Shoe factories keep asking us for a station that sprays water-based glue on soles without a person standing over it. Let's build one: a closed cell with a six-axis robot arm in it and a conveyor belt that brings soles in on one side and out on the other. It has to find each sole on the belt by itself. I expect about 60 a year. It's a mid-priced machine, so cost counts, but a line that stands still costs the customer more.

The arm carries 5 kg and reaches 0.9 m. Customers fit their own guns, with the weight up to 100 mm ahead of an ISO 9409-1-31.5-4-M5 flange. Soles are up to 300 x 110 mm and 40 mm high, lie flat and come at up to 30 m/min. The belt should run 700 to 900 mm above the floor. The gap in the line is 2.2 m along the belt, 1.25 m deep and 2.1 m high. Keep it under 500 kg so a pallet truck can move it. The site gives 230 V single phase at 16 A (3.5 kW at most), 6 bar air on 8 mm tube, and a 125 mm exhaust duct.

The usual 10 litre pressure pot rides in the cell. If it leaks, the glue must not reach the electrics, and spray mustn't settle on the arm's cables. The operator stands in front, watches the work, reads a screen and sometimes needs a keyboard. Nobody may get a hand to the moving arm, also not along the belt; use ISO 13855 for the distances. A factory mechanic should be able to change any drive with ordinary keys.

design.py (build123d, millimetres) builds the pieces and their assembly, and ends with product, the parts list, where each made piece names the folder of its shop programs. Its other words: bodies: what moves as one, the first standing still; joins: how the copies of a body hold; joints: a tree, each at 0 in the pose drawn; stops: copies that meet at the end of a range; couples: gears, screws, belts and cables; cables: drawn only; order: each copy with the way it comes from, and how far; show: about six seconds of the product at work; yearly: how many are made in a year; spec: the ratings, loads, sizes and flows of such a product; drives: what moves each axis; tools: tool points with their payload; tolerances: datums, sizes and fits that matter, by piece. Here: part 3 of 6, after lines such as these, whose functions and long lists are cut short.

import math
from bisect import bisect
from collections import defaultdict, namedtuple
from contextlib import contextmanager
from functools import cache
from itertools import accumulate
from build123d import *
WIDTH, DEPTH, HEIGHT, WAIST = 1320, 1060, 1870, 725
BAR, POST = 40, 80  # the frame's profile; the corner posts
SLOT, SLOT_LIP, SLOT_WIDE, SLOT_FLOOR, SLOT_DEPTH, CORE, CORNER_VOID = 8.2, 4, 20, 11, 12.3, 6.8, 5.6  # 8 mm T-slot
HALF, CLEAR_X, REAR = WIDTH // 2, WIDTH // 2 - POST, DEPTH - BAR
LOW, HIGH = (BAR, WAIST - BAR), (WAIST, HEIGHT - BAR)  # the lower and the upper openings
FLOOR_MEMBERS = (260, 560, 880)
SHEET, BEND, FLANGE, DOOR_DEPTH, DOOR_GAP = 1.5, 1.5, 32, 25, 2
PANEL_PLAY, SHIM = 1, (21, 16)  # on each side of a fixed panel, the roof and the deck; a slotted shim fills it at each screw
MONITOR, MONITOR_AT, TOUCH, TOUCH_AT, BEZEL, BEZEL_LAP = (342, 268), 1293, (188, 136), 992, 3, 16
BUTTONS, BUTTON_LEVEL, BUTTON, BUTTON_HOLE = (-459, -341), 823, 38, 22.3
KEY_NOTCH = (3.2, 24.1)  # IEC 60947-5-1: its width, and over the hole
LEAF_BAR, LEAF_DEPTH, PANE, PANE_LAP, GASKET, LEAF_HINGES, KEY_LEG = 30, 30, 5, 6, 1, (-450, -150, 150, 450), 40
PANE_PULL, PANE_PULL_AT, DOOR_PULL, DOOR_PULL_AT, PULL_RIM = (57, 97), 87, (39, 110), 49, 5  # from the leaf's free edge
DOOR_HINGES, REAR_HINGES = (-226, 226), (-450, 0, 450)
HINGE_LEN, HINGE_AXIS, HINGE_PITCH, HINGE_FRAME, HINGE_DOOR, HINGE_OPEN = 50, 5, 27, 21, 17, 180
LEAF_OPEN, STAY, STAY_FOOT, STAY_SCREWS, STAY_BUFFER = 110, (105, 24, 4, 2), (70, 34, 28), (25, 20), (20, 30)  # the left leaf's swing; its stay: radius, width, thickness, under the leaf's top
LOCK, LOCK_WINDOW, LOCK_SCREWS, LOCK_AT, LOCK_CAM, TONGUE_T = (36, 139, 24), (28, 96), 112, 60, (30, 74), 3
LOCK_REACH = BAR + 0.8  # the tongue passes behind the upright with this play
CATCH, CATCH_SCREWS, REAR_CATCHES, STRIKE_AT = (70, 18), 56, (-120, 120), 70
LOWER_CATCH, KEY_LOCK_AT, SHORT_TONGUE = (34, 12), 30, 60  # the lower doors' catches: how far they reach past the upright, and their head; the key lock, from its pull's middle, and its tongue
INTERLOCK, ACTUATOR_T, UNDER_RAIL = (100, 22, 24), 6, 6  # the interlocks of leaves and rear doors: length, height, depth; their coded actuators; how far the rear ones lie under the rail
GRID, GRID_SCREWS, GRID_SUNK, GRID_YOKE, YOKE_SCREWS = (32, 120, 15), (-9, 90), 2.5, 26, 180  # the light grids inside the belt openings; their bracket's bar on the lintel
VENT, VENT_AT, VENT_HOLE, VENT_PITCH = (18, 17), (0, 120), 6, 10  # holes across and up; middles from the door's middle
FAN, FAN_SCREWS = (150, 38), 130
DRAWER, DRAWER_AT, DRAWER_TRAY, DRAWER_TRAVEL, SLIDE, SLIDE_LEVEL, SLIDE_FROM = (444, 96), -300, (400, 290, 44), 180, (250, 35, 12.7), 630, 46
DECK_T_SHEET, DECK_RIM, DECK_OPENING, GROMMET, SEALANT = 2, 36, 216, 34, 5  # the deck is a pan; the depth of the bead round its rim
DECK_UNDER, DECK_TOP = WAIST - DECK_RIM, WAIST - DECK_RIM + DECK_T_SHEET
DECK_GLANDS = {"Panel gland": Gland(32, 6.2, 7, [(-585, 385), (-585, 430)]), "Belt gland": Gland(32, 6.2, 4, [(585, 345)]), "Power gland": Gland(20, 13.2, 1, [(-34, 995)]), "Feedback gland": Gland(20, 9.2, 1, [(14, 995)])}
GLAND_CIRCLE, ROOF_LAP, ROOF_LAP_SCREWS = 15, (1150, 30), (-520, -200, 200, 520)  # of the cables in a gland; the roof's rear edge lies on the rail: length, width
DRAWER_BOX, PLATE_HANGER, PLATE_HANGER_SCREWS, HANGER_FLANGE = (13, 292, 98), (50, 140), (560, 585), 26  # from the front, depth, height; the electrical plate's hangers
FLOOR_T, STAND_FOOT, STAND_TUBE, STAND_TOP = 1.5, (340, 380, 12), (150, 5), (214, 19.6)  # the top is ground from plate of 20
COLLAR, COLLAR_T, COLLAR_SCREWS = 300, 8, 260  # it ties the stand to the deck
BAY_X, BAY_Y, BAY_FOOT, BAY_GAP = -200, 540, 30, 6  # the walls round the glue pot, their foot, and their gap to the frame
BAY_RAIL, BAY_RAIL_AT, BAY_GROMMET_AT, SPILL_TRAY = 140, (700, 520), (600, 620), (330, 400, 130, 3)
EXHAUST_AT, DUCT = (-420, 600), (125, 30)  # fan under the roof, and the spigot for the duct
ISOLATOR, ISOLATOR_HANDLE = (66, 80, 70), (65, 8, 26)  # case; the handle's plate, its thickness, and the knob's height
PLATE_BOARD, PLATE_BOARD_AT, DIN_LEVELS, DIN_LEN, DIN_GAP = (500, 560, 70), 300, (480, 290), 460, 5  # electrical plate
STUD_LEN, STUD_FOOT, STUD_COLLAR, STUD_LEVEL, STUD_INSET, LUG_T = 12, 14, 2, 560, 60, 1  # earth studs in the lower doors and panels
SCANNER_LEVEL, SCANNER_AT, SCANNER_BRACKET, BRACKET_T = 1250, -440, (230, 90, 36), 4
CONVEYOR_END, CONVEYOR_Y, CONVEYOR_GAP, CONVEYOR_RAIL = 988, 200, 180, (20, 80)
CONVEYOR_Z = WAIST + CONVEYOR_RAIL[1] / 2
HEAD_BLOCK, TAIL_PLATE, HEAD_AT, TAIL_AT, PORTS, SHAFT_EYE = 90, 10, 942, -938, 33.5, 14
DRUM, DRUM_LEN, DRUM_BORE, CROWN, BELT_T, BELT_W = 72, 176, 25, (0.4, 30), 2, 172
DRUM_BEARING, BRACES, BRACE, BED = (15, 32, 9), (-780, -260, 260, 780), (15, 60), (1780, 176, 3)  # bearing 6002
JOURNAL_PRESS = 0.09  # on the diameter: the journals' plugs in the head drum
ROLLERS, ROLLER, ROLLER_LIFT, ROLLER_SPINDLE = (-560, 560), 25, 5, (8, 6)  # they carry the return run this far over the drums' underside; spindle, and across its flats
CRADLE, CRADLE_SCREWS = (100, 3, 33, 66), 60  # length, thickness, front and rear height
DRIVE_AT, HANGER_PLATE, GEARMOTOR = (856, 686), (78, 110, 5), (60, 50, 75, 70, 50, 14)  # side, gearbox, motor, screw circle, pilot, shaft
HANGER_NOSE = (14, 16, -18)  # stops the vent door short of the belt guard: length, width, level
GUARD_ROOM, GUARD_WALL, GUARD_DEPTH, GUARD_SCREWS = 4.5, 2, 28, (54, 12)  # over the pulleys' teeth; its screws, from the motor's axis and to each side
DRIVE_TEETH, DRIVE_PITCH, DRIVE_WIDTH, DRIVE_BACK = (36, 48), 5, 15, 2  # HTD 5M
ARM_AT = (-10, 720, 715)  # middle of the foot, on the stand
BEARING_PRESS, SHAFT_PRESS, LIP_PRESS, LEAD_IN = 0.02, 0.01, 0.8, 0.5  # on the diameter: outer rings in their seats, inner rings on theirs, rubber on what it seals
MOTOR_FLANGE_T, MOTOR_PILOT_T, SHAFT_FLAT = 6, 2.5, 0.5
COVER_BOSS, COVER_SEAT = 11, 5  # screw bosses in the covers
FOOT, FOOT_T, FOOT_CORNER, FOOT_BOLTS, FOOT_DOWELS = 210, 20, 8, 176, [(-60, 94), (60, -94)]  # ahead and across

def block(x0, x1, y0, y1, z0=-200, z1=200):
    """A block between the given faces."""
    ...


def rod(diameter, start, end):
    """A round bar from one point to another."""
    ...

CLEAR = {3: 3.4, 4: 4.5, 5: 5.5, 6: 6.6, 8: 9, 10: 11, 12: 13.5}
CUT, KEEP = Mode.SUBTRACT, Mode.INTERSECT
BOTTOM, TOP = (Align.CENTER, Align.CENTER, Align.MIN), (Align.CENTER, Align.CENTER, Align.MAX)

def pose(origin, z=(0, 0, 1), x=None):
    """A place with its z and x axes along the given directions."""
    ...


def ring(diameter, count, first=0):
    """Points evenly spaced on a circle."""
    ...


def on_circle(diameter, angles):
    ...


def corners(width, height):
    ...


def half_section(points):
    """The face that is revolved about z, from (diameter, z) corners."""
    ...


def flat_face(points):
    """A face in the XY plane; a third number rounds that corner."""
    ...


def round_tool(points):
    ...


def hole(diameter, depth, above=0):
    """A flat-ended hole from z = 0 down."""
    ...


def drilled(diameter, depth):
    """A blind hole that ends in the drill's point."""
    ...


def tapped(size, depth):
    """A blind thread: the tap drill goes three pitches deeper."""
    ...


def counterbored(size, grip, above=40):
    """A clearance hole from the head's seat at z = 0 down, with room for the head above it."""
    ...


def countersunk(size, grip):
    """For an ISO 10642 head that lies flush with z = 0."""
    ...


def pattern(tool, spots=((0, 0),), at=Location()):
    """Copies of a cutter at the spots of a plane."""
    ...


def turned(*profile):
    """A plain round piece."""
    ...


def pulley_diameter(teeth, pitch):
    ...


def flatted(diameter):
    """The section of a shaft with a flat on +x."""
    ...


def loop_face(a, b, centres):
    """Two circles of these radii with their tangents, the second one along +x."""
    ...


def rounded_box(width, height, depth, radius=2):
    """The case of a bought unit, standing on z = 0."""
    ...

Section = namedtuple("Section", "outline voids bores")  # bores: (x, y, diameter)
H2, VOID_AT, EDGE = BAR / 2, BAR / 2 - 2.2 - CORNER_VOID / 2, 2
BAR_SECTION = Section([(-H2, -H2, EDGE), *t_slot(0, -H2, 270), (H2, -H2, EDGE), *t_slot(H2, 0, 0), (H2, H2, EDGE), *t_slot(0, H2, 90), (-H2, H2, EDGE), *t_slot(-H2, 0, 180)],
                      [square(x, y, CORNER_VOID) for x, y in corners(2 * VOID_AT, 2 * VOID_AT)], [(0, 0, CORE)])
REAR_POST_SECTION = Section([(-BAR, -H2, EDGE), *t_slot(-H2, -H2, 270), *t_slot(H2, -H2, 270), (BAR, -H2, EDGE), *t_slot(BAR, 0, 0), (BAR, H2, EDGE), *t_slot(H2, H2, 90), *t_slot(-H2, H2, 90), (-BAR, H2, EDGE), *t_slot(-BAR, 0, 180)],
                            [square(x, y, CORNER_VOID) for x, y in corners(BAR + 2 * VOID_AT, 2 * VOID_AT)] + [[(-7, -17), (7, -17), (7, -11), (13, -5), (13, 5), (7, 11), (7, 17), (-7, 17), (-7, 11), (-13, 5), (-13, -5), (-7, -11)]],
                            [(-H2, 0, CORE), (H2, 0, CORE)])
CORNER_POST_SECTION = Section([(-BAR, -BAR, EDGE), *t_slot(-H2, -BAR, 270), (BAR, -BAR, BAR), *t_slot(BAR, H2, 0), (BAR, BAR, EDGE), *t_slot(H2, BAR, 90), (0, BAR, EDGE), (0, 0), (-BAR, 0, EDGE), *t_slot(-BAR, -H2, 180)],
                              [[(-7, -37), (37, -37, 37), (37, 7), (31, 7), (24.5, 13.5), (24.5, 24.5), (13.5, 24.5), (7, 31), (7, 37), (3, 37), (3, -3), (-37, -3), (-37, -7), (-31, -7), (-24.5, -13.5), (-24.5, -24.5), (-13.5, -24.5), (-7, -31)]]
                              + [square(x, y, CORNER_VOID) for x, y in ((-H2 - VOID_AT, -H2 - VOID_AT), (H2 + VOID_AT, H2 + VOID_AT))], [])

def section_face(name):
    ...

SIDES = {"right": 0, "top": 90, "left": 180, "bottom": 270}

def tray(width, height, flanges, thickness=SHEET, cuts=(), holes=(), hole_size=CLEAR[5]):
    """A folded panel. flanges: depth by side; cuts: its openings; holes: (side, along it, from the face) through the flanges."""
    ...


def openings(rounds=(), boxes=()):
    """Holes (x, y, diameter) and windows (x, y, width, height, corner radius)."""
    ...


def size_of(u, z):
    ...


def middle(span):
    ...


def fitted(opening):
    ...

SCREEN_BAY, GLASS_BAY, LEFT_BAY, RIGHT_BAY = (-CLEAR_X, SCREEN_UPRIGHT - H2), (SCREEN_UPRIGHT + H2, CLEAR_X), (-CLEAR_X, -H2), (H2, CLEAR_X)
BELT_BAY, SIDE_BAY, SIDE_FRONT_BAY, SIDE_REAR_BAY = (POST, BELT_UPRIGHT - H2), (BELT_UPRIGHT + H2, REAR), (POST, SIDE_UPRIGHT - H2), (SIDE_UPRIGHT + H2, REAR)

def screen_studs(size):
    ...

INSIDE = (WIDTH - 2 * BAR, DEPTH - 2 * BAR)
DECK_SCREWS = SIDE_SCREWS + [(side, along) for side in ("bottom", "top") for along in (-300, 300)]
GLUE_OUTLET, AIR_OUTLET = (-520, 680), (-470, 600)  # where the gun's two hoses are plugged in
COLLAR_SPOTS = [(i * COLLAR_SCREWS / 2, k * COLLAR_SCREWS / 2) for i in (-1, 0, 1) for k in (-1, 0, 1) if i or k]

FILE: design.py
@cache
def make_deck():
    """A pan that shuts the gluing room off from the electrics. Its slots drain it into the spill tray, and let the exhaust draw on the glue bay."""
    rounds = [(*spot, gland.thread + 0.4) for gland in DECK_GLANDS.values() for spot in gland.places] + [(*spot, 16.4) for spot in (GLUE_OUTLET, AIR_OUTLET)]
    rounds += [(ARM_AT[0] + x, ARM_AT[1] + y, CLEAR[8]) for x, y in COLLAR_SPOTS]
    boxes = [(*ARM_AT[:2], DECK_OPENING, DECK_OPENING, 4)] + [(EXHAUST_AT[0] + 16 * k, 900, 8, 100, 3) for k in range(-3, 4)]
    return tray(*fitted(INSIDE), dict.fromkeys(SIDES, DECK_RIM), DECK_T_SHEET, openings(*([(x, DEPTH / 2 - y, *size) for x, y, *size in cuts] for cuts in (rounds, boxes))), [(*s, DECK_RIM - H2) for s in DECK_SCREWS])


@cache
def make_rim_sealant():
    """The bead between the deck's rim and the frame, and down its four open corners."""
    corner = 2 * DECK_T_SHEET + PANEL_PLAY + SEALANT
    with BuildPart() as bead:
        with BuildSketch(Plane.XY.offset(-DECK_RIM)):
            Rectangle(*INSIDE)
            Rectangle(*fitted(INSIDE), mode=CUT)
        extrude(amount=SEALANT)
        with Locations(*corners(INSIDE[0] - corner, INSIDE[1] - corner)):
            Box(corner, corner, DECK_RIM, align=TOP)
        add(make_deck(), mode=CUT)
    return bead.part


@cache
def make_stand_sealant():
    """The bead between the deck and the stand's top."""
    with BuildPart() as bead:
        with BuildSketch():
            RectangleRounded(DECK_OPENING + 2 * SEALANT, DECK_OPENING + 2 * SEALANT, 9)
            RectangleRounded(STAND_TOP[0] - 2 * SEALANT, STAND_TOP[0] - 2 * SEALANT, 5, mode=CUT)
        extrude(amount=ARM_AT[2] - STAND_TOP[1] - DECK_TOP)
    return bead.part


FLOOR = BAR + FLOOR_T
FLOOR_SCREWS = [(x, y) for x in (-590, 590) for y in FLOOR_MEMBERS[:2]] + [(-590, FLOOR_MEMBERS[2])]
PLATE_SCREWS = [(PLATE_BOARD_AT + x, FLOOR_MEMBERS[0]) for x in (-200, 0, 200)]
STAND_SCREWS = [(ARM_AT[0] + x, y) for x in (-140, 140) for y in FLOOR_MEMBERS[1:]]
BAY_SCREWS = [(BAY_X - BAY_FOOT / 2, y) for y in FLOOR_MEMBERS[1:]]


@cache
def make_floor():
    rounds = [(x, y, CLEAR[5]) for x, y in FLOOR_SCREWS + PLATE_SCREWS + BAY_SCREWS] + [(x, y, CLEAR[8]) for x, y in STAND_SCREWS]
    return tray(INSIDE[0] - 4, INSIDE[1] - 4, {}, FLOOR_T, openings([(x, y - DEPTH / 2, d) for x, y, d in rounds]))


BAY_SIDE, BAY_UP = (BAY_Y, DEPTH - 4), (BAR + FLOOR_T, DECK_UNDER - 2)
BAY_RAIL_SPOTS = [(BAY_RAIL_AT[0] - middle(BAY_SIDE) + s * (BAY_RAIL / 2 - 10), BAY_RAIL_AT[1] - middle(BAY_UP)) for s in (-1, 1)]


@cache
def make_bay_wall():
    """One sheet, folded round the glue pot's corner of the base; its rear edge reaches into the rear panel. The sealant round its edges isn't drawn."""
    (width, height), at = size_of(BAY_SIDE, BAY_UP), (middle(BAY_SIDE), middle(BAY_UP))
    rounds = [(*s, CLEAR[5]) for s in BAY_RAIL_SPOTS] + [(BAY_GROMMET_AT[0] - at[0], BAY_GROMMET_AT[1] - at[1], GROMMET)]
    with BuildPart() as wall:
        add(tray(width, height, {"left": BAY_X + HALF - BAR - BAY_GAP, "bottom": BAY_FOOT}, cuts=openings(rounds), holes=[("bottom", y - at[0], BAY_X - x) for x, y in BAY_SCREWS]))
        add([block(REAR - BAY_GAP - at[0], width, a - at[1], b - at[1]) for a, b in ((0, LOW[0] + BAY_GAP + 2), (LOW[1] - BAY_GAP, WAIST))], mode=CUT)
    return wall.part


def door_size(u, z):
    return tuple(s - 2 * DOOR_GAP for s in size_of(u, z))


def hinge_spots(width, levels):
    """A door is hinged on its +x edge."""
    return [(width / 2 + DOOR_GAP / 2 - HINGE_DOOR, level + s * HINGE_PITCH / 2) for level in levels for s in (-1, 1)]


def door(u, z, levels, rounds=(), boxes=()):
    width, height = door_size(u, z)
    return tray(width, height, dict.fromkeys(SIDES, DOOR_DEPTH), cuts=openings([(*s, CLEAR[5]) for s in hinge_spots(width, levels)] + list(rounds), boxes))


def pull_window(x, y, size):
    return x, y, size[0] - 2 * PULL_RIM, size[1] - 2 * PULL_RIM, 1


def door_pull_at(u):
    return DOOR_PULL_AT - door_size(u, LOW)[0] / 2


@cache
def make_front_door():
    return door(RIGHT_BAY, LOW, DOOR_HINGES, boxes=[pull_window(door_pull_at(RIGHT_BAY), 0, DOOR_PULL)])


@cache
def make_side_door():
    return door(SIDE_REAR_BAY, LOW, DOOR_HINGES, boxes=[pull_window(door_pull_at(SIDE_REAR_BAY), 0, DOOR_PULL)])


FAN_SPOTS = [(VENT_AT[0] + x, s * VENT_AT[1] + y) for s in (-1, 1) for x, y in corners(FAN_SCREWS, FAN_SCREWS)]
VENT_GRID = [(VENT_AT[0] + (i - (VENT[0] - 1) / 2) * VENT_PITCH, s * VENT_AT[1] + (k - (VENT[1] - 1) / 2) * VENT_PITCH) for s in (-1, 1) for k in range(VENT[1]) for i in range(VENT[0])]
VENT_SPOTS = [p for p in VENT_GRID if all(math.dist(p, s) > VENT_PITCH for s in FAN_SPOTS)]


@cache
def make_vent_door():
    vents = [(*p, VENT_HOLE, VENT_HOLE, 0) for p in VENT_SPOTS]
    return door(SIDE_FRONT_BAY, LOW, DOOR_HINGES, [(*s, CLEAR[4]) for s in FAN_SPOTS], vents + [pull_window(door_pull_at(SIDE_FRONT_BAY), 0, DOOR_PULL)])


LOCK_X, LOCK_SPOTS = LOCK_AT - door_size(RIGHT_BAY, HIGH)[0] / 2, [(0, s * LOCK_SCREWS / 2) for s in (-1, 1)]


@cache
def make_rear_door():
    return door(RIGHT_BAY, HIGH, REAR_HINGES, [(LOCK_X, y, CLEAR[4]) for _, y in LOCK_SPOTS], [(LOCK_X, 0, *LOCK_WINDOW, 8)])


DRAWER_FRONT = (DRAWER[0] - 2 * SHEET - 1, DRAWER[1] - 2 * SHEET - 1)
DRAWER_PULL_AT = 18
SLIDE_HOLES = (-95, 95)


@cache
def make_drawer_front():
    return tray(*DRAWER_FRONT, dict.fromkeys(SIDES, 12), cuts=openings(boxes=[pull_window(0, DRAWER_PULL_AT, DOOR_PULL[::-1])]))


DRAWER_FLOOR = LOW[1] - DRAWER[1] + 8
SLIDE_MIDDLE = SLIDE_FROM + SLIDE[0] / 2


@cache
def make_drawer_tray():
    """Its bottom flange is spot-welded to the drawer's front."""
    width, depth, height = DRAWER_TRAY
    offset = SLIDE_MIDDLE - SHEET - depth / 2
    return tray(width, depth, {"left": height, "right": height, "top": height, "bottom": 30}, holes=[(side, s * (offset + at), SLIDE_LEVEL - DRAWER_FLOOR) for side, s in (("right", 1), ("left", -1)) for at in SLIDE_HOLES], hole_size=CLEAR[4])


HANGER_HEIGHT = DECK_UNDER - SLIDE_LEVEL + 20


@cache
def make_drawer_hanger():
    """Spot-welded under the deck."""
    return tray(SLIDE[0] - 10, HANGER_HEIGHT, {"top": HANGER_FLANGE}, DECK_T_SHEET, openings([(x, 20 - HANGER_HEIGHT / 2, CLEAR[4]) for x in SLIDE_HOLES]))


DRAWER_BOX_FLOOR = LOW[1] - 1 - DRAWER_BOX[2]


@cache
def make_drawer_box():
    """It shuts the drawer's room off from the electrics, and hangs on the slides' screws."""
    front, depth, height = DRAWER_BOX
    width, offset = DRAWER_TRAY[0] + 2 * (SLIDE[2] + DECK_T_SHEET + SHEET), SLIDE_MIDDLE - front - depth / 2
    holes = [(side, s * (offset + at), SLIDE_LEVEL - DRAWER_BOX_FLOOR) for side, s in (("right", 1), ("left", -1)) for at in SLIDE_HOLES]
    return tray(width, depth, dict.fromkeys(("left", "right", "top"), height), holes=holes, hole_size=CLEAR[4])


GRID_REACH = size_of(BELT_BAY, LOW)[0] / 2 + GRID[0] / 2
GRID_SPOTS = [(GRID_SCREWS[0], s * GRID_SCREWS[1] / 2) for s in (-1, 1)]
GRID_PLACES = [Pos(s * GRID_REACH, (GRID_YOKE - GRID[1]) / 2) * Rot(0, 0, 90 * (1 + s)) for s in (-1, 1)]  # sender and receiver, from the middle of the lintel
GRID_THREADS, YOKE_SPOTS = [tuple((at * Pos(*spot)).position)[:2] for at in GRID_PLACES for spot in GRID_SPOTS], [(s * YOKE_SCREWS / 2, 0) for s in (-1, 1)]


@cache
def make_grid_bracket():
    """It frames a belt opening from inside, and keeps sender and receiver in line."""
    outside, inside, top = GRID_REACH + GRID[0] / 2, GRID_REACH - GRID[0] / 2, GRID_YOKE / 2
    half = [(inside, -top, 5), (inside, top - GRID[1], 3), (outside, top - GRID[1], 3), (outside, top, 3)]
    with BuildPart() as bracket:
        with BuildSketch():
            add(flat_face(half + [(-x, y, r) for x, y, r in half[::-1]]))
            with Locations(*YOKE_SPOTS):
                Circle(CLEAR[5] / 2, mode=CUT)
            with Locations(*GRID_THREADS):
                Circle(3 / 2, mode=CUT)
        extrude(amount=BRACKET_T)
    return bracket.part


SCANNER_SCREWS = [(0, -28), (0, 28)]


@cache
def make_scanner_bracket():
    length, height, flange = SCANNER_BRACKET
    at = SCANNER_AT + HALF - BAR - length / 2
    return tray(length, height, {"left": flange}, BRACKET_T, openings([(at, y, CLEAR[5]) for _, y in SCANNER_SCREWS]), [("left", y, H2) for _, y in SCANNER_SCREWS])


DIN_SPOTS = [(x, level - PLATE_BOARD[1] / 2) for level in DIN_LEVELS for x in (10 - DIN_LEN / 2, DIN_LEN / 2 - 10)]
EARTH_SPOT = (-200, -160)


@cache
def make_electrical_plate():
    width, height, depth = PLATE_BOARD
    holes = [("bottom", x - PLATE_BOARD_AT, depth / 2) for x, _ in PLATE_SCREWS] + [(side, s * (z - FLOOR - height / 2), depth / 2) for side, s in (("right", 1), ("left", -1)) for z in PLATE_HANGER_SCREWS]
    return tray(width, height, {"left": depth, "right": depth, "bottom": depth, "top": 20}, DECK_T_SHEET, openings([(*s, CLEAR[5]) for s in DIN_SPOTS + [EARTH_SPOT]]), holes)


PLATE_HANGER_SPOTS = [(0, z - DECK_UNDER + PLATE_HANGER[1] / 2) for z in PLATE_HANGER_SCREWS]


@cache
def make_plate_hanger():
    """Spot-welded under the deck, it holds the top of the electrical plate by two slots."""
    return tray(*PLATE_HANGER, {"top": HANGER_FLANGE}, DECK_T_SHEET, [Pos(*spot) * SlotCenterToCenter(3, CLEAR[5], rotation=90).face() for spot in PLATE_HANGER_SPOTS])


# ================================================================ glazed leaves: bars along z, x from the leaf's edge inward, y into the cell
LEAF = ((GLASS_BAY[1] - GLASS_BAY[0] - 3 * DOOR_GAP) / 2, HIGH[1] - HIGH[0] - 2 * DOOR_GAP)
GROOVE, GROOVE_AT, GROOVE_DEPTH = PANE + 2 * GASKET, 9, PANE_LAP + GASKET + 1
KEY_ROOM, KEY_PLAY = (3, LEAF_BAR - GROOVE_DEPTH - 3, 6, LEAF_DEPTH - 3), 0.1  # the chamber that takes the corner keys, and the glue line round them
LEAF_SECTION = Section([(0, 0, 1), (LEAF_BAR, 0, 1), (LEAF_BAR, GROOVE_AT - GROOVE / 2), (LEAF_BAR - GROOVE_DEPTH, GROOVE_AT - GROOVE / 2), (LEAF_BAR - GROOVE_DEPTH, GROOVE_AT + GROOVE / 2), (LEAF_BAR, GROOVE_AT + GROOVE / 2), (LEAF_BAR, LEAF_DEPTH, 1), (0, LEAF_DEPTH, 1)],
                       [[(KEY_ROOM[0], KEY_ROOM[2]), (KEY_ROOM[1], KEY_ROOM[2]), (KEY_ROOM[1], GROOVE_AT + GROOVE / 2 + 3), (LEAF_BAR - 3, GROOVE_AT + GROOVE / 2 + 3), (LEAF_BAR - 3, KEY_ROOM[3]), (KEY_ROOM[0], KEY_ROOM[3])]], [])
GASKET_GAP = PANE - 2 * 0.3  # the pane squeezes each leg from 1.3 to 1
GASKET_SECTION = Section([(0, -GROOVE / 2), (GROOVE_DEPTH, -GROOVE / 2), (GROOVE_DEPTH, -GASKET_GAP / 2), (GROOVE_DEPTH - PANE_LAP, -GASKET_GAP / 2), (GROOVE_DEPTH - PANE_LAP, GASKET_GAP / 2), (GROOVE_DEPTH, GASKET_GAP / 2), (GROOVE_DEPTH, GROOVE / 2), (0, GROOVE / 2)], [], [])
STILE_SCREWS = [level + s * HINGE_PITCH / 2 for level in LEAF_HINGES for s in (-1, 1)]
STILE_SCREW_AT = HINGE_DOOR - DOOR_GAP / 2

def mitred(section, length):
    """A bar with both ends cut at 45 degrees; length is that of its x = 0 side."""
    with BuildPart() as bar:
        extrude(section_face(section), length / 2, both=True)
        extrude(Plane.XZ * flat_face([(-1, -length / 2 - 1), (40, 40 - length / 2), (40, length / 2 - 40), (-1, length / 2 + 1)]), 50, both=True, mode=KEEP)
    return bar.part


@cache
def make_leaf_stile():
    return mitred("leaf", LEAF[1])


@cache
def make_leaf_rail():
    return mitred("leaf", LEAF[0])


@cache
def make_hinge_stile():
    with BuildPart() as stile:
        add(make_leaf_stile())
        add([rod(5, (STILE_SCREW_AT, 0, z), (STILE_SCREW_AT, KEY_ROOM[2] + 1, z)) for z in STILE_SCREWS], mode=CUT)
    return stile.part


STAY_BACK, STAY_FOOT_AT = HINGE_AXIS + LEAF_DEPTH, STAY[0] - 5  # the leaf's back and the middle of the stay's foot, from the hinges' axis
STAY_SPOTS = [STAY_FOOT_AT + k * STAY_SCREWS[0] for k in (-1, 0, 1)]
STAY_RAIL_SPOTS = [(STAY_SCREWS[1], x - (LEAF[0] + DOOR_GAP) / 2) for x in STAY_SPOTS]
STAY_MEETS = math.degrees(math.asin((HINGE_AXIS + BAR + PANEL_PLAY + SHEET + STAY_BUFFER[0] / 2) / STAY[0]))  # where the buffer lies on the roof's flange
STAY_TIP = on_circle(2 * STAY[0], [STAY_MEETS + LEAF_OPEN])[0]


@cache
def make_stay_rail():
    """The left leaf's top rail, tapped for the stay."""
    with BuildPart() as rail:
        add(make_leaf_rail())
        add([rod(4, (x, LEAF_DEPTH, z), (x, KEY_ROOM[3] - 1, z)) for x, z in STAY_RAIL_SPOTS], mode=CUT)
    return rail.part


@cache
def make_leaf_stay():
    """A quadrant about the left leaf's hinges. It curves behind the upright, and its buffer stops the leaf well short of the buttons."""
    (radius, width, thickness, under), (length, depth, flange) = STAY, STAY_FOOT
    holes = [("bottom", x - STAY_FOOT_AT, STAY_SCREWS[1] - under) for x in STAY_SPOTS]
    foot = Pos(STAY_FOOT_AT, STAY_BACK + depth / 2) * tray(length, depth, {"bottom": flange}, thickness, holes=holes, hole_size=CLEAR[4])
    with BuildPart() as stay:
        with BuildSketch():
            with BuildLine(mode=Mode.PRIVATE) as path:
                CenterArc((0, 0), radius, STAY_MEETS, LEAF_OPEN)
            SlotArc(path.edge(), width)
            with Locations(STAY_TIP):
                Circle(CLEAR[6] / 2, mode=CUT)
        extrude(amount=-thickness)
        add(foot)
    return stay.part


def make_stay_buffer():
    diameter, height = STAY_BUFFER
    return turned((6, 0), (diameter, 0), (diameter, height, 2), (0, height), (0, 12), (6, 12))


GASKET_INSET = LEAF_BAR - GROOVE_DEPTH


@cache
def make_long_gasket():
    return mitred("gasket", LEAF[1] - 2 * GASKET_INSET)


@cache
def make_short_gasket():
    return mitred("gasket", LEAF[0] - 2 * GASKET_INSET)


@cache
def make_pane():
    width, height = (s - 2 * (LEAF_BAR - PANE_LAP) for s in LEAF)
    return tray(width, height, {}, PANE, openings(boxes=[pull_window(PANE_PULL_AT - LEAF[0] / 2, 0, PANE_PULL)]))


@cache
def make_corner_key():
    """About the leaf's corner, with its legs along +x and +y."""
    a, b, front, back = (side + KEY_PLAY * (-1) ** k for k, side in enumerate(KEY_ROOM))
    with BuildPart() as key:
        extrude(Pos(0, 0, -front) * flat_face([(a, a), (b + KEY_LEG, a), (b + KEY_LEG, b), (b, b), (b, b + KEY_LEG), (a, b + KEY_LEG)]), front - back)
    return key.part


# ================================================================ fittings (bought), in the plane of the face that carries them
def hinge_leaf(sign, reach, knuckles):
    """The pin lies along y over the gap; sign: the side that the leaf lies on."""
    with BuildPart() as leaf:
        with BuildSketch():
            with Locations((sign * (HINGE_AXIS + 0.3 + reach + 10) / 2, 0)):
                RectangleRounded(reach + 10 - HINGE_AXIS - 0.3, HINGE_LEN, 3)
        extrude(amount=HINGE_AXIS)
        for y0, y1 in knuckles:
            add([rod(2 * HINGE_AXIS - 0.4, (0, y0, HINGE_AXIS), (0, y1, HINGE_AXIS)), block(0, sign * (HINGE_AXIS + 4), y0, y1, 0.2, HINGE_AXIS)])
        add(pattern(countersunk(5, HINGE_AXIS), [(sign * reach, s * HINGE_PITCH / 2) for s in (-1, 1)], Pos(0, 0, HINGE_AXIS)), mode=CUT)
    return leaf.part


@cache
def make_frame_leaf():
    """With the pin."""
    with BuildPart() as leaf:
        add(hinge_leaf(1, HINGE_FRAME, [(-HINGE_LEN / 2, -10), (10, HINGE_LEN / 2)]))
        add(rod(4, (0, -10, HINGE_AXIS), (0, 10, HINGE_AXIS)))
    return leaf.part


@cache
def make_door_leaf():
    with BuildPart() as leaf:
        add(hinge_leaf(-1, HINGE_DOOR, [(-9.95, 9.95)]))
        add(rod(4.08, (0, -10, HINGE_AXIS), (0, 10, HINGE_AXIS)), mode=CUT)
    return leaf.part


@cache
def make_pull(width, height, sheet):
    """A recessed pull whose ends snap behind the sheet; the fingers hook under its lip on +x."""
    w, h = width / 2 - PULL_RIM - 0.2, height / 2 - PULL_RIM - 0.2
    with BuildPart() as pull:
        with BuildSketch():
            RectangleRounded(width, height, 3)
        extrude(amount=2)
        with BuildSketch():
            RectangleRounded(2 * w, 2 * h, 1.5)
        extrude(amount=-15)
        for s in (-1, 1):
            extrude(Plane.YZ * flat_face([(s * h, -sheet), (s * (h + 0.8), -sheet), (s * h, -sheet - 4)]), 6, both=True)
        add([block(1.5 - w, w - 1.5, 1.5 - h, h - 1.5, -13.5, -1), block(1.5 - w, w / 3, 1.5 - h, h - 1.5, -1, 2)], mode=CUT)
    return pull.part


@cache
def make_lock_pull():
    """A pull with the case of a quarter-turn lock behind its pocket."""
    at = Pos(0, KEY_LOCK_AT)
    with BuildPart() as sweep:
        add(at * rod(17.4, (0, 0, -30.1), (0, 0, -25.9)))
        add(at * block(-10, 1.5, -10, 1.5), mode=KEEP)
    with BuildPart() as pull:
        add(make_pull(*DOOR_PULL, SHEET))
        add(at * rod(22, (0, 0, -14), (0, 0, 0.2 - LOCK_REACH)))
        add([at * rod(12.08, (0, 0, -LOCK_REACH), (0, 0, -13.5)), sweep.part], mode=CUT)
    return pull.part


@cache
def make_lock_barrel():
    """With its keyway, the lug that ends its quarter turn, and a square for the tongue."""
    with BuildPart() as barrel:
        add([rod(12, (0, 0, -LOCK_REACH), (0, 0, -13.5)), block(-4, 4, -4, 4, 0.2 - LOCK_REACH - TONGUE_T, -LOCK_REACH), block(0, 8.4, -1.5, 1.5, -30, -26)])
        add([rod(5, (0, 0, -LOCK_REACH - TONGUE_T), (0, 0, 10 - LOCK_REACH)), block(-1, 1, -3.5, 3.5, -24, 0)], mode=CUT)
    return barrel.part


@cache
def make_catch(reach, drop=CATCH[1], head=CATCH[1] - 6):
    """A magnetic catch or switch on a bar's inner face (z = 0), which runs along x; its head reaches out past the bar's -y side."""
    width = CATCH[0]
    with BuildPart() as catch:
        extrude(flat_face([(-width / 2, 8, 3), (-width / 2, -H2 - drop, 8), (width / 2, -H2 - drop, 8), (width / 2, 8, 3)]), 2)
        add(block(-22, 22, -H2 - drop + 1, -H2 - drop + head, -reach, 0))
        add(pattern(hole(CLEAR[5], 0, 2), [(-CATCH_SCREWS / 2, 0), (CATCH_SCREWS / 2, 0)]), mode=CUT)
    return catch.part


@cache
def make_light_grid():
    """Sender or receiver, on its bracket (z = 0), with its window toward +x."""
    width, height, depth = GRID
    with BuildPart() as grid:
        add(rounded_box(*GRID))
        add(block(width / 2 - 0.5, width, 3 - height / 2, height / 2 - 3, 3, depth - 3), mode=CUT)
        add(pattern(counterbored(3, depth), GRID_SPOTS, Pos(0, 0, depth - GRID_SUNK)), mode=CUT)
    return grid.part


def key_lug(z0, z1):
    """It lies in the notch of a keyed hole."""
    width, over = KEY_NOTCH
    return block(0.1 - width / 2, width / 2 - 0.1, 0, over - BUTTON_HOLE / 2 - 0.3, z0, z1)


@cache
def make_mode_selector():
    """A 22 mm key switch with its contact block, as one piece"""
    with BuildPart() as switch:
        add([turned((0, -48), (20, -48), (20, -16), (22, -16), (22, 0), (29, 0), (29, 11, 1), (20, 11), (20, 18, 1), (0, 18)), key_lug(0.1 - SHEET, 0)])
        add(block(-1, 1, -3.5, 3.5, 6, 18), mode=CUT)
    return switch.part


@cache
def make_interlock(reach=BAR + PANEL_PLAY + SHEET - LEAF_DEPTH - ACTUATOR_T, under=4):
    """A door's switch with its locking magnet: behind a leaf's top rail, or with a longer reach into a rear door."""
    length, height, depth = INTERLOCK
    with BuildPart() as interlock:
        add(make_catch(reach))
        add(block(-length / 2, length / 2, -H2 - under, -H2 - under - height, -reach, depth))
    return interlock.part


def make_actuator(length, height):
    """The coded target of a door switch; it is bonded on, so that it can't be taken off to cheat the switch."""
    return rounded_box(length, height, ACTUATOR_T)


@cache
def make_isolator():
    """The enclosed switch behind the panel (z = 0), with its threaded neck and the lug that keys it."""
    width, height, depth = ISOLATOR
    with BuildPart() as switch:
        add(Pos(0, 0, -depth) * rounded_box(width, height, depth, 5))
        Cylinder(22 / 2, SHEET + ISOLATOR_HANDLE[1] - 2, align=BOTTOM)
        add(key_lug(0, SHEET - 0.1))
    return switch.part


@cache
def make_isolator_handle():
    """Plate and knob with a padlock hole, as one piece"""
    side, thickness, knob = ISOLATOR_HANDLE
    with BuildPart() as handle:
        Cylinder(side / 2, thickness, align=BOTTOM)
        add(Pos(0, 0, thickness) * rounded_box(14, side - 8, knob, 5))
        add([hole(22, 0, thickness - 1), rod(8, (-10, 18, thickness + knob / 2), (10, 18, thickness + knob / 2))], mode=CUT)
    return handle.part


@cache
def make_duct_spigot():
    diameter, height = DUCT
    with BuildPart() as spigot:
        add(rounded_box(FAN[0], FAN[0], 1, 8))
        Cylinder(diameter / 2, height, align=BOTTOM)
        Hole(diameter / 2 - 1)
        with Locations(*corners(FAN_SCREWS, FAN_SCREWS)):
            Hole(CLEAR[4] / 2)
    return spigot.part


@cache
def make_spill_tray():
    """With the pot standing in it, it still holds 11 l."""
    width, depth, height, wall = SPILL_TRAY
    with BuildPart() as pan:
        add(rounded_box(width, depth, height, 20))
        add(Pos(0, 0, wall) * rounded_box(width - 2 * wall, depth - 2 * wall, height, 20 - wall), mode=CUT)
    return pan.part


@cache
def make_lock_case():
    """Its body passes through the door, and a screw from inside holds each end."""
    width, height, depth = LOCK
    with BuildPart() as case:
        with BuildSketch():
            SlotOverall(height, width, rotation=90)
        extrude(amount=5)
        with BuildSketch():
            RectangleRounded(LOCK_WINDOW[0] - 0.4, LOCK_WINDOW[1] - 0.4, 8)
        extrude(amount=-depth)
        add(pattern(hole(12, 0, 9), LOCK_SPOTS))
        add(pattern(hole(4, 0, 8), LOCK_SPOTS), mode=CUT)
        with Locations((0, LOCK_CAM[0], -depth)):
            Cylinder(10, LOCK_REACH - 0.2 - depth, align=TOP)
        add(rod(12.08, (0, LOCK_CAM[0], -LOCK_REACH), (0, LOCK_CAM[0], 5)), mode=CUT)
        for x, y in ((7, LOCK_CAM[0] + 7), (-7, LOCK_CAM[0] - 7)):  # the stops of the handle's quarter turn
            add(block(x - 2, x + 2, y - 2, y + 2, 5, 9))
    return case.part


@cache
def make_lock_handle():
    """With its spindle, which ends in a square for the tongue."""
    with BuildPart() as handle:
        add([rod(12, (0, 0, -LOCK_REACH), (0, 0, 5.1)), block(-4, 4, -4, 4, 0.2 - LOCK_REACH - TONGUE_T, -LOCK_REACH), block(-5, 5, -70, 16, 5.1, 13)])
        add(rod(5, (0, 0, -LOCK_REACH - TONGUE_T), (0, 0, 10 - LOCK_REACH)), mode=CUT)
    return handle.part


@cache
def make_lock_tongue(length):
    """It turns in behind the upright."""
    with BuildPart() as tongue:
        extrude(flat_face([(-length, -9, 4), (9, -9, 4), (9, 9, 4), (-length, 9, 4)]), TONGUE_T)
        Box(8.1, 8.1, 3 * TONGUE_T, mode=CUT)
    return tongue.part


@cache
def make_slide_rail():
    """The fixed member of a ball slide, along x; z = 0 lies on the hanger."""
    length, height, _ = SLIDE
    with BuildPart() as rail:
        Box(length, height, 10, align=BOTTOM)
        add([block(-length, length, -12.05, 12.05, 5, 8.05), block(-length, length, -9, 9, 8, 10), block(length / 2 - 14 - DRAWER_TRAVEL, length / 2 - 6, 6, 11, 2, 5)], mode=CUT)
        add(pattern(hole(4, 0, 5), [(x, 0) for x in SLIDE_HOLES]), mode=CUT)
    return rail.part


@cache
def make_slide_runner():
    length, _, thickness = SLIDE
    with BuildPart() as runner:
        add([block(-length / 2, length / 2, -12, 12, 5.05, 8), block(-length / 2, length / 2, -8.5, 8.5, 8, thickness), block(length / 2 - 14, length / 2 - 6, 6.5, 10.5, 2.5, 5.05)])
        add(pattern(hole(4, 0, 20), [(x, 0) for x in SLIDE_HOLES]), mode=CUT)
    return runner.part


@cache
def make_screen(width, height, depth):
    """A panel-mount screen with four M4 studs behind its bezel."""
    with BuildPart() as screen:
        Box(width, height, BEZEL, align=BOTTOM)
        with BuildSketch():
            RectangleRounded(width - 2 * BEZEL_LAP - 1, height - 2 * BEZEL_LAP - 1, 3)
        extrude(amount=-depth)
        add(pattern(hole(4, 9), screen_studs((width, height))))
    return screen.part


def make_button():
    """A 22 mm mushroom button with its contact block, as one piece"""
    return turned((0, -48), (20, -48), (20, -16), (22, -16), (22, 0), (29, 0), (29, 11), (20, 11), (20, 17), (BUTTON, 19), (BUTTON, 26), (BUTTON - 8, 30), (14, 32), (0, 32))


@cache
def make_fan():
    side, depth = FAN
    with BuildPart() as fan:
        with BuildSketch():
            RectangleRounded(side, side, 8)
            Circle(side / 2 - 5, mode=CUT)
            Circle(28)
            Rectangle(side, 6)
            Rectangle(6, side)
        extrude(amount=depth)
        with PolarLocations(0, 7):
            add(Pos(0, 0, depth / 2) * Rot(35, 0, 0) * block(20, side / 2 - 7, -16, 16, -0.8, 0.8))
        add(pattern(hole(4, 0, 12), corners(FAN_SCREWS, FAN_SCREWS)), mode=CUT)
    return fan.part


@cache
def make_grommet(sheet):
    """Its membrane closes round the two wires, of 3 and 4."""
    with BuildPart() as grommet:
        revolve(half_section([(0, 2), (GROMMET + 6, 2, 1), (GROMMET + 6, 0), (GROMMET, 0), (GROMMET, -sheet), (GROMMET + 1.6, -sheet), (GROMMET - 2, -5), (GROMMET - 6, -5), (GROMMET - 6, 0), (0, 0)]), Axis.Z)
        for x, wire in ((-5, 3), (5, 4)):
            with Locations((x, 0)):
                Hole(wire / 2 + 0.1)
    return grommet.part


def make_earth_stud():
    """A weld stud whose wide collar is the contact face for the ring terminal."""
    return turned((0, 0), (STUD_FOOT, 0), (STUD_FOOT, STUD_COLLAR), (5, STUD_COLLAR), (5, STUD_LEN, LEAD_IN), (0, STUD_LEN))


def gland_spots(count):
    """Where a gland's cables lie: six round one at most."""
    return [(0, 0)] if count == 1 else ring(GLAND_CIRCLE, min(count, 6)) + [(0, 0)] * (count == 7)


@cache
def make_gland(thread, bore, count=1):
    with BuildPart() as gland:
        revolve(half_section([(0, -10), (thread, -10, 1), (thread, 0), (thread + 6, 0), (thread + 6, 5), (thread + 3, 5), (thread + 3, 20, 3), (0, 20)]), Axis.Z)
        with Locations(*gland_spots(count)):
            Hole(bore / 2)
    return gland.part


@cache
def make_din_rail(length):
    """TS 35 x 7.5, along x."""
    with BuildPart() as rail:
        half = [(13.5, 0), (13.5, 6.5), (17.5, 6.5), (17.5, 7.5), (12.5, 7.5), (12.5, 1)]
        extrude(Plane.YZ * flat_face(half + [(-y, z) for y, z in half[::-1]]), length / 2, both=True)
        add(pattern(hole(CLEAR[5], 0, 1), [(s * (length / 2 - 10), 0) for s in (-1, 1)]), mode=CUT)
    return rail.part


@cache
def make_din_device(width, height, depth):
    """A case with terminal shoulders and a foot that clips over the rail; z = 0 is the plate."""
    foot = [(height / 2, 3), (16.9, 3), (16.9, 6.5), (17.5, 6.5), (17.5, 7.5)]
    front = [(height / 2, 0.7 * depth), (height / 2 - 18, 0.7 * depth), (height / 2 - 18, depth)]
    with BuildPart() as device:
        extrude(Plane.YZ * flat_face(foot + [(-y, z) for y, z in foot[::-1] + front] + front[::-1]), width / 2, both=True)
    return device.part


@cache
def make_scanner():
    """z = 0 lies on its bracket; it looks down along -y."""
    with BuildPart() as scanner:
        extrude(Plane.YZ * flat_face([(45, 0), (45, 230, 8), (-15, 230), (-45, 190), (-45, 0)]), 25, both=True)
        add(pattern(hole(5, 0, 12), SCANNER_SCREWS), mode=CUT)
    return scanner.part


def make_glue_pot():
    """A pressure pot with its lid and air regulator."""
    return turned((0, 0), (220, 0, 6), (220, 290), (250, 290), (250, 312, 4), (150, 335), (44, 340), (44, 410, 5), (0, 410))


# ================================================================ the arm's stand
@cache
def make_stand_foot():
    width, depth, thickness = STAND_FOOT
    with BuildPart() as foot:
        with BuildSketch():
            RectangleRounded(width, depth, 10)
            Circle(20, mode=CUT)
            with Locations(*[(x - ARM_AT[0], y - ARM_AT[1]) for x, y in STAND_SCREWS]):
                Circle(CLEAR[8] / 2, mode=CUT)
        extrude(amount=thickness)
    return foot.part


STAND_LEN = ARM_AT[2] - STAND_TOP[1] - BAR - FLOOR_T - STAND_FOOT[2]


@cache
def make_stand_column():
    side, wall = STAND_TUBE
    with BuildPart() as column:
        with BuildSketch():
            RectangleRounded(side, side, 2 * wall)
            RectangleRounded(side - 2 * wall, side - 2 * wall, wall, mode=CUT)
        extrude(amount=STAND_LEN)
    return column.part


STAND_DOWELS, DOWEL_DEPTH = [(b, a) for a, b in FOOT_DOWELS], 14


@cache
def make_stand_top():
    side, thickness = STAND_TOP
    with BuildPart() as top:
        with BuildSketch():
            RectangleRounded(side, side, 10)
            with Locations(*corners(FOOT_BOLTS, FOOT_BOLTS)):
                Circle(12 / 2, mode=CUT)
        extrude(amount=-thickness)
        add(pattern(drilled(8, DOWEL_DEPTH), STAND_DOWELS), mode=CUT)
    return top.part


@cache
def make_stand_collar():
    """Welded round the column, under the deck. Deck and floor sheets take the arm's moment into the frame as a pair of forces."""
    side, wall = STAND_TUBE
    with BuildPart() as collar:
        with BuildSketch():
            RectangleRounded(COLLAR, COLLAR, 10)
            RectangleRounded(side + 0.2, side + 0.2, 2 * wall, mode=CUT)
            with Locations(*COLLAR_SPOTS):
                Circle(8 / 2, mode=CUT)
        extrude(amount=-COLLAR_T)
    return collar.part


# ================================================================ conveyor
RAIL_W, RAIL_H = CONVEYOR_RAIL
RAIL_FROM, RAIL_TO = TAIL_PLATE - CONVEYOR_END, CONVEYOR_END - HEAD_BLOCK
RAIL_SLOTS, RAIL_SLOT_DEPTH, TAIL_SHAFT = (-20, 20), 11, DRUM_BEARING[0]


def rail_slot(y):
    half = [(0, -SLOT / 2), (-SLOT_LIP, -SLOT / 2), (-SLOT_LIP, -8.3), (-RAIL_SLOT_DEPTH, -8.3)]
    return [(RAIL_W / 2 + u, y + v) for u, v in half + [(u, -v) for u, v in half[::-1]]]


# The rail's outer face is on +x; the channel in its inner face guides the tail shaft.
CONVEYOR_SECTION = Section([(-RAIL_W / 2, -RAIL_H / 2, 1), (RAIL_W / 2, -RAIL_H / 2, 1), *rail_slot(RAIL_SLOTS[0]), *rail_slot(RAIL_SLOTS[1]), (RAIL_W / 2, RAIL_H / 2, 1), (-RAIL_W / 2, RAIL_H / 2, 1),
                            (-RAIL_W / 2, TAIL_SHAFT / 2 + 0.15), (5, TAIL_SHAFT / 2 + 0.15), (5, -TAIL_SHAFT / 2 - 0.15), (-RAIL_W / 2, -TAIL_SHAFT / 2 - 0.15)], [], [(0, s * PORTS, 5) for s in (-1, 1)])
STRIP_SECTION = Section([(0, -4), (0, -5), (0.8, -5), (0.8, 5), (0, 5), (0, 4), (-SLOT_LIP, 4), (-SLOT_LIP, 4.6), (-5.5, 3.8), (-5.5, 3), (-0.4, 3), (-0.4, -3), (-5.5, -3), (-5.5, -3.8), (-SLOT_LIP, -4.6), (-SLOT_LIP, -4)], [], [])
SECTIONS = {"bar": BAR_SECTION, "corner post": CORNER_POST_SECTION, "rear post": REAR_POST_SECTION, "leaf": LEAF_SECTION, "gasket": GASKET_SECTION, "conveyor": CONVEYOR_SECTION, "strip": STRIP_SECTION}
PORT_THREAD = 18


@cache
def make_conveyor_rail():
    """Along z as the cell's x."""
    with BuildPart() as rail:
        extrude(Pos(0, 0, RAIL_FROM) * section_face("conveyor"), RAIL_TO - RAIL_FROM)
        add([rod(6, (0, s * PORTS, end), (0, s * PORTS, end + way * PORT_THREAD)) for s in (-1, 1) for end, way in ((RAIL_FROM, 1), (RAIL_TO, -1))], mode=CUT)
        add([rod(CLEAR[4], (-RAIL_W, y, z), (0, y, z)) for y in RAIL_SLOTS for z in BRACES], mode=CUT)
    return rail.part


@cache
def make_conveyor_belt():
    """About the tail drum, with +y down; the rollers lift its return run."""
    def loop(radius):
        centres, lifted = HEAD_AT - TAIL_AT, [(x - TAIL_AT, radius - ROLLER_LIFT) for x in ROLLERS]
        with BuildSketch() as face:
            with BuildLine():
                Polyline((0, radius), *lifted, (centres, radius))
                ThreePointArc((centres, radius), (centres + radius, 0), (centres, -radius))
                Line((centres, -radius), (0, -radius))
                ThreePointArc((0, -radius), (-radius, 0), (0, radius))
            make_face()
        return face.sketch

    outside, inside = loop(DRUM / 2 + BELT_T), loop(DRUM / 2)
    with BuildPart() as belt:
        extrude(outside, BELT_W, dir=(0, 0, 1))
        extrude(inside, BELT_W, dir=(0, 0, 1), mode=CUT)
    return belt.part


ROLLER_LEVEL = CONVEYOR_Z - DRUM / 2 - BELT_T + ROLLER_LIFT - ROLLER / 2
CRADLE_SPAN, ROLLER_END = CONVEYOR_GAP + 2 * RAIL_W, 10  # between the cradle's flanges; the bearing in each end of a roller


def make_roller_shell():
    """Its bearings aren't drawn"""
    bore, half = ROLLER_SPINDLE[0] + 0.06, DRUM_LEN / 2
    return turned(*[(d, s * z, c) for s in (-1, 1) for d, z, c in [(ROLLER - 3, half - ROLLER_END, 0), (bore, half - ROLLER_END, 0), (bore, half, 0), (ROLLER, half, 1)][::-s]])


@cache
def make_roller_spindle():
    """Its flats drop into the cradle's slots, and the conveyor's rails keep it there."""
    (diameter, flats), shoulder, inner, end = ROLLER_SPINDLE, CRADLE_SPAN / 2 - 0.3, DRUM_LEN / 2 - ROLLER_END - 0.05, CRADLE_SPAN / 2 + CRADLE[1] + 2
    with BuildPart() as spindle:
        Cylinder(diameter / 2, 2 * end)
        for s in (-1, 1):
            add(rod(diameter + 3, (0, 0, s * inner), (0, 0, s * (inner - 2))))
            add([block(side * flats / 2, side * diameter, -diameter, diameter, s * shoulder, s * end) for side in (-1, 1)], mode=CUT)
    return spindle.part


@cache
def make_roller_cradle():
    """Spot-welded on the deck. It carries a roller, and the conveyor's rear rail is screwed to its tall flange."""
    (length, thickness, front, rear), (diameter, flats) = CRADLE, ROLLER_SPINDLE
    holes = [("bottom", s * CRADLE_SCREWS / 2, CONVEYOR_Z + RAIL_SLOTS[0] - DECK_TOP) for s in (-1, 1)]
    with BuildPart() as cradle:
        add(tray(length, CRADLE_SPAN + 2 * thickness, {"top": front, "bottom": rear}, thickness, holes=holes))
        add(block(-flats / 2 - 0.15, flats / 2 + 0.15, -CRADLE_SPAN, CRADLE_SPAN, DECK_TOP - ROLLER_LEVEL + diameter / 2, -rear), mode=CUT)
    return cradle.part


@cache
def make_slot_strip():
    with BuildPart() as strip:
        extrude(Pos(0, 0, RAIL_FROM) * section_face("strip"), RAIL_TO - RAIL_FROM)
    return strip.part


BRACE_TOP = DRUM / 2 - BED[2]
BED_SCREWS = (-60, 60)


@cache
def make_brace():
    """Along z, across the belt; y = 0 is the height of the drums' axes."""
    thickness, height = BRACE
    with BuildPart() as brace:
        add(block(-thickness / 2, thickness / 2, BRACE_TOP - height, BRACE_TOP, -CONVEYOR_GAP / 2, CONVEYOR_GAP / 2))
        for s in (-1, 1):
            add(pattern(tapped(4, 12), [(0, s * y) for y in RAIL_SLOTS], pose((0, 0, s * CONVEYOR_GAP / 2), (0, 0, s))), mode=CUT)
        add(pattern(tapped(3, 8), [(0, z) for z in BED_SCREWS], pose((0, BRACE_TOP, 0), (0, 1, 0))), mode=CUT)
    return brace.part


@cache
def make_slider_bed():
    with BuildPart() as bed:
        Box(*BED, align=TOP)
        add(pattern(countersunk(3, BED[2]), [(x, y) for x in BRACES for y in BED_SCREWS]), mode=CUT)
    return bed.part


BLOCK_GRIP = 45


@cache
def make_head_block():
    """About the head drum's axis (z), with its inner face at z = 0."""
    x0 = RAIL_TO - HEAD_AT
    with BuildPart() as head:
        add(block(x0, x0 + HEAD_BLOCK, -RAIL_H / 2, RAIL_H / 2, -RAIL_W, 0))
        add([hole(DRUM_BEARING[1], DRUM_BEARING[2]), hole(DRUM_BEARING[1] - 6, DRUM_BEARING[2] + 1), hole(SHAFT_EYE + 1, RAIL_W)], mode=CUT)
        add(pattern(counterbored(6, BLOCK_GRIP, HEAD_BLOCK), [(-PORTS, 0), (PORTS, 0)], pose((x0 + BLOCK_GRIP, 0, -RAIL_W / 2), (1, 0, 0))), mode=CUT)
    return head.part


TENSION_AT = -3  # the take-up screw, from the rail's middle toward the belt


@cache
def make_tail_plate():
    with BuildPart() as plate:
        Box(RAIL_W, RAIL_H, TAIL_PLATE, align=BOTTOM)
        add(pattern(counterbored(6, TAIL_PLATE), [(0, -PORTS), (0, PORTS), (TENSION_AT, 0)], Pos(0, 0, TAIL_PLATE - 6)), mode=CUT)
    return plate.part


DRUM_SEAT = DRUM_BEARING[1] - BEARING_PRESS
DRUM_PROFILE = [(d, s * z, c) for s in (-1, 1) for d, z, c in [(DRUM_BORE, DRUM_LEN / 2 - DRUM_BEARING[2], 0), (DRUM_SEAT, DRUM_LEN / 2 - DRUM_BEARING[2], 0), (DRUM_SEAT, DRUM_LEN / 2, LEAD_IN),
                                                             (DRUM - 2 * CROWN[0], DRUM_LEN / 2, LEAD_IN), (DRUM, DRUM_LEN / 2 - CROWN[1], 0)][::-s]]


def make_drum():
    """Crowned; the same piece at head and tail."""
    return turned(*DRUM_PROFILE)


DRUM_SIDE = (CONVEYOR_GAP - DRUM_LEN) / 2
JOURNAL_PLUG = DRUM_SEAT + JOURNAL_PRESS
PULLEY_AT = RAIL_W + HANGER_PLATE[2] + 5  # from the rail's inner face


def journal_profile(length):
    """z = 0 is the drum's end; the plug is pressed in, and carries the belt's torque and pull."""
    bore, _, width = DRUM_BEARING
    return [(0, -width), (JOURNAL_PLUG, -width, 1), (JOURNAL_PLUG, 0), (bore + 5, 0), (bore + 5, DRUM_SIDE), (bore + SHAFT_PRESS, DRUM_SIDE), (bore + SHAFT_PRESS, DRUM_SIDE + width), (SHAFT_EYE, DRUM_SIDE + width + 1.5), (SHAFT_EYE, DRUM_SIDE + length, LEAD_IN), (0, DRUM_SIDE + length)]


DRIVE_JOURNAL = PULLEY_AT + DRIVE_WIDTH + 3


def make_front_journal():
    return turned(*journal_profile(RAIL_W - 4))


@cache
def make_drive_journal():
    with BuildPart() as journal:
        revolve(half_section(journal_profile(DRIVE_JOURNAL)), Axis.Z)
        add(block(SHAFT_EYE / 2 - 2 * SHAFT_FLAT, 20, -20, 20, DRUM_SIDE + PULLEY_AT, 100), mode=CUT)
    return journal.part


TAIL_SHAFT_LEN, TAIL_SCREWS = CONVEYOR_GAP + 29, CONVEYOR_GAP / 2 + RAIL_W / 2 + TENSION_AT
TAIL_SHAFT_PROFILE = [(0, -TAIL_SHAFT_LEN / 2), (TAIL_SHAFT, -TAIL_SHAFT_LEN / 2, LEAD_IN), (TAIL_SHAFT, TAIL_SHAFT_LEN / 2, LEAD_IN), (0, TAIL_SHAFT_LEN / 2)]


@cache
def make_tail_shaft():
    with BuildPart() as shaft:
        revolve(half_section(TAIL_SHAFT_PROFILE), Axis.Z)
        add([rod(6, (-10, 0, s * TAIL_SCREWS), (10, 0, s * TAIL_SCREWS)) for s in (-1, 1)], mode=CUT)
    return shaft.part


HANGER_SCREWS = [(x, CONVEYOR_Z + RAIL_SLOTS[0] - DRIVE_AT[1]) for x in (-26, 26)]


DRIVE_CENTRES = math.dist(DRIVE_AT, (HEAD_AT, CONVEYOR_Z))
TO_DRUM = Rot(0, 0, math.degrees(math.atan2(CONVEYOR_Z - DRIVE_AT[1], DRIVE_AT[0] - HEAD_AT)))  # turns x toward the drum, in the hanger's plane
GUARD_SPOTS = [tuple((TO_DRUM * Pos(GUARD_SCREWS[0], s * GUARD_SCREWS[1])).position)[:2] for s in (-1, 1)]


def guard_outline(grow):
    """Round both pulleys, about the motor's axis."""
    return TO_DRUM * loop_face(*(pulley_diameter(teeth, DRIVE_PITCH) / 2 + grow for teeth in DRIVE_TEETH), DRIVE_CENTRES)


@cache
def make_hanger_plate():
    """About the motor's axis; it slides in the rail's slot to tension the drive belt, and its web up to the drum is the guard's back."""
    width, height, thickness = HANGER_PLATE
    with BuildPart() as plate:
        with BuildSketch():
            with Locations((0, (height - width) / 2)):
                RectangleRounded(width, height, 3)
            with Locations((width / 2, HANGER_NOSE[2])):
                RectangleRounded(2 * HANGER_NOSE[0], HANGER_NOSE[1], 3)
            add(guard_outline(GUARD_ROOM + GUARD_WALL))
            Circle(GEARMOTOR[4] / 2 + 0.2, mode=CUT)
            with Locations(TO_DRUM * Pos(DRIVE_CENTRES, 0)):
                Circle(SHAFT_EYE / 2 + 3, mode=CUT)
            with Locations(*HANGER_SCREWS):
                Circle(CLEAR[5] / 2, mode=CUT)
            with Locations(*GUARD_SPOTS):
                Circle(4 / 2, mode=CUT)
        extrude(amount=thickness)
        add(pattern(countersunk(5, thickness), ring(GEARMOTOR[3], 4, 45), Pos(0, 0, thickness)), mode=CUT)
    return plate.part


@cache
def make_belt_guard():
    """It shuts both pulleys in against the hanger plate (z = 0)."""
    with BuildPart() as guard:
        extrude(guard_outline(GUARD_ROOM + GUARD_WALL), GUARD_DEPTH, dir=(0, 0, 1))
        fillet(guard.faces().sort_by(Axis.Z)[-1].edges(), GUARD_WALL)
        extrude(guard_outline(GUARD_ROOM), GUARD_DEPTH - GUARD_WALL, dir=(0, 0, 1), mode=CUT)
        add(pattern(hole(COVER_BOSS + 1, 0, GUARD_DEPTH - 1), GUARD_SPOTS))
        add(pattern(counterbored(4, COVER_SEAT + 0.5), GUARD_SPOTS, Pos(0, 0, COVER_SEAT + 0.5)), mode=CUT)
    return guard.part


MOTOR_LEADS = [(-60, 82), (-100, 64)]  # along the motor, and how far each hangs


@cache
def make_gearmotor_case():
    side, gearbox, motor, circle, pilot, shaft = GEARMOTOR
    with BuildPart() as case:
        add(Pos(0, 0, -gearbox) * rounded_box(side, side, gearbox, 4))
        with BuildSketch(Plane.XY.offset(-gearbox)):
            RegularPolygon(side / 2 + 1, 8, major_radius=False, rotation=22.5)
        extrude(amount=-motor)
        Cylinder(pilot / 2, 3, align=BOTTOM)
        for z, drop in MOTOR_LEADS:
            add([rod(5, (0, -side / 2, z), (0, -side / 2 - drop, z)), block(-6, 6, -side / 2 - drop, 26 - side / 2 - drop, z - 8, z + 8)])
        add(pattern(hole(5, 12), ring(circle, 4, 45)) + [round_tool([(0, 3), (shaft + 0.08, 3), (shaft + 0.08, -10), (30, -10), (30, -20.1), (0, -20.1)])], mode=CUT)
    return case.part


@cache
def make_gearmotor_shaft():
    shaft = GEARMOTOR[5]
    with BuildPart() as output:
        revolve(half_section([(0, 8), (shaft, 8), (shaft, -10.05), (29, -10.05), (29, -20.05), (0, -20.05)]), Axis.Z)
        extrude(Pos(0, 0, 8) * flatted(shaft), HANGER_PLATE[2] + DRIVE_WIDTH)
    return output.part


# ================================================================ layout: where each copy stands, on which body, and how it gets there
PLACES, BODIES = defaultdict(list), defaultdict(list, frame=[])
JOINS, JOINTS, STOPS, COUPLES, DRIVES, CABLES, ORDER = [], [], [], [], [], [], []

BENCH = [ORDER]
X, Y, Z = Vector(1, 0, 0), Vector(0, 1, 0), Vector(0, 0, 1)
STANDARDS = {"ISO4762": "Cap screw", "ISO7380": "Button screw", "ISO10642": "Countersunk screw", "ISO4026": "Set screw"}
SCREWS = {}


def point(at, *local):
    return [round(v, 4) for v in (at * Pos(*(local or (0, 0, 0)))).position]


def way(at, *local):
    """A direction of a place, its z if none is given."""
    return (at * Pos(*(local or (0, 0, 1)))).position - at.position


def listed(vector):
    return [round(v, 7) for v in vector]


def place(piece, at, on="frame"):
    PLACES[piece].append(at)
    BODIES[on].append(copy := f"{piece}-{len(PLACES[piece])}")
    return copy


def step(copies, source=None, travel=0, then=(), **more):
    """The copies come from that side; then: further moves until they are outside."""
    way_out = {"path": [listed(move) for move in (source * travel, *then)]} if then else {"from": listed(source), "travel": travel} if source else {}
    BENCH[-1].append({"put": copies, **way_out, **more})
    return copies


def put(piece, at, source=None, travel=0, on="frame", **more):
    return step([place(piece, at, on)], source, travel, **more)[0]


@contextmanager
def aside(name, source=None, travel=0, then=(), **more):
    """What is put inside is built on the bench, and then goes in as one."""
    BENCH.append([])
    yield
    ORDER.append({"group": name, "steps": BENCH.pop()}) if len(BENCH) == 2 else BENCH[-2].append({"group": name, "steps": BENCH.pop()})
    step(["@" + name], source, travel, then, **more)


def join(kind, first, *others):
    JOINS.extend([first, other, kind] for other in others)


def screws(standard, size, length, at, spots=((0, 0),), on="frame", then=()):
    """Screws that come down the z of a plane, or of each of several planes that look the same way."""
    planes = at if isinstance(at, list) else [at]
    piece = f"{STANDARDS[standard]} M{size}x{length}"
    SCREWS[piece] = f"{standard} M{size}x{length}"
    return step([place(piece, plane * Pos(*spot), on) for plane in planes for spot in spots], way(planes[0]), length + 1, then)


def nuts(size, at, spots, on="frame"):
    return step([place(f"Nut M{size}", at * Pos(*spot), on) for spot in spots], way(at), 14)


def hammer_nuts(planes, then=(), piece="Spring nut"):
    """Each is dropped into the slot, which runs along its plane's y, and given a quarter turn."""
    for at in planes:
        put(piece, at, way(at), SLOT_DEPTH + 1, then=then, turn={"at": point(at), "axis": listed(way(at)), "angle": 90})


def hinge(name, on, moves, at, axis=None, **more):
    JOINTS.append({"name": name, "type": "hinge", "on": on, "moves": moves, "at": point(at), "axis": listed(axis or way(at)), **more})


def behind(depth):
    """From the outside of a sheet to its inner face, looking inward, with y kept."""
    return Pos(0, 0, -depth) * Rot(0, 180, 0)


def turned_over(spots):
    return [(-x, y) for x, y in spots]


EARTHED = []


def earth_stud(carrier, at, on="frame"):
    """A stud, welded on before the coat and masked, takes the ring terminal of an earth wire."""
    join("weld", put("Earth stud", at, way(at), 5, on), carrier)
    put("Earth lug", at * Pos(0, 0, STUD_COLLAR), way(at), STUD_LEN, on)
    nuts(5, at * Pos(0, 0, STUD_COLLAR + LUG_T), [(0, 0)], on)
    EARTHED.append((on, at * Pos(0, 0, STUD_COLLAR)))
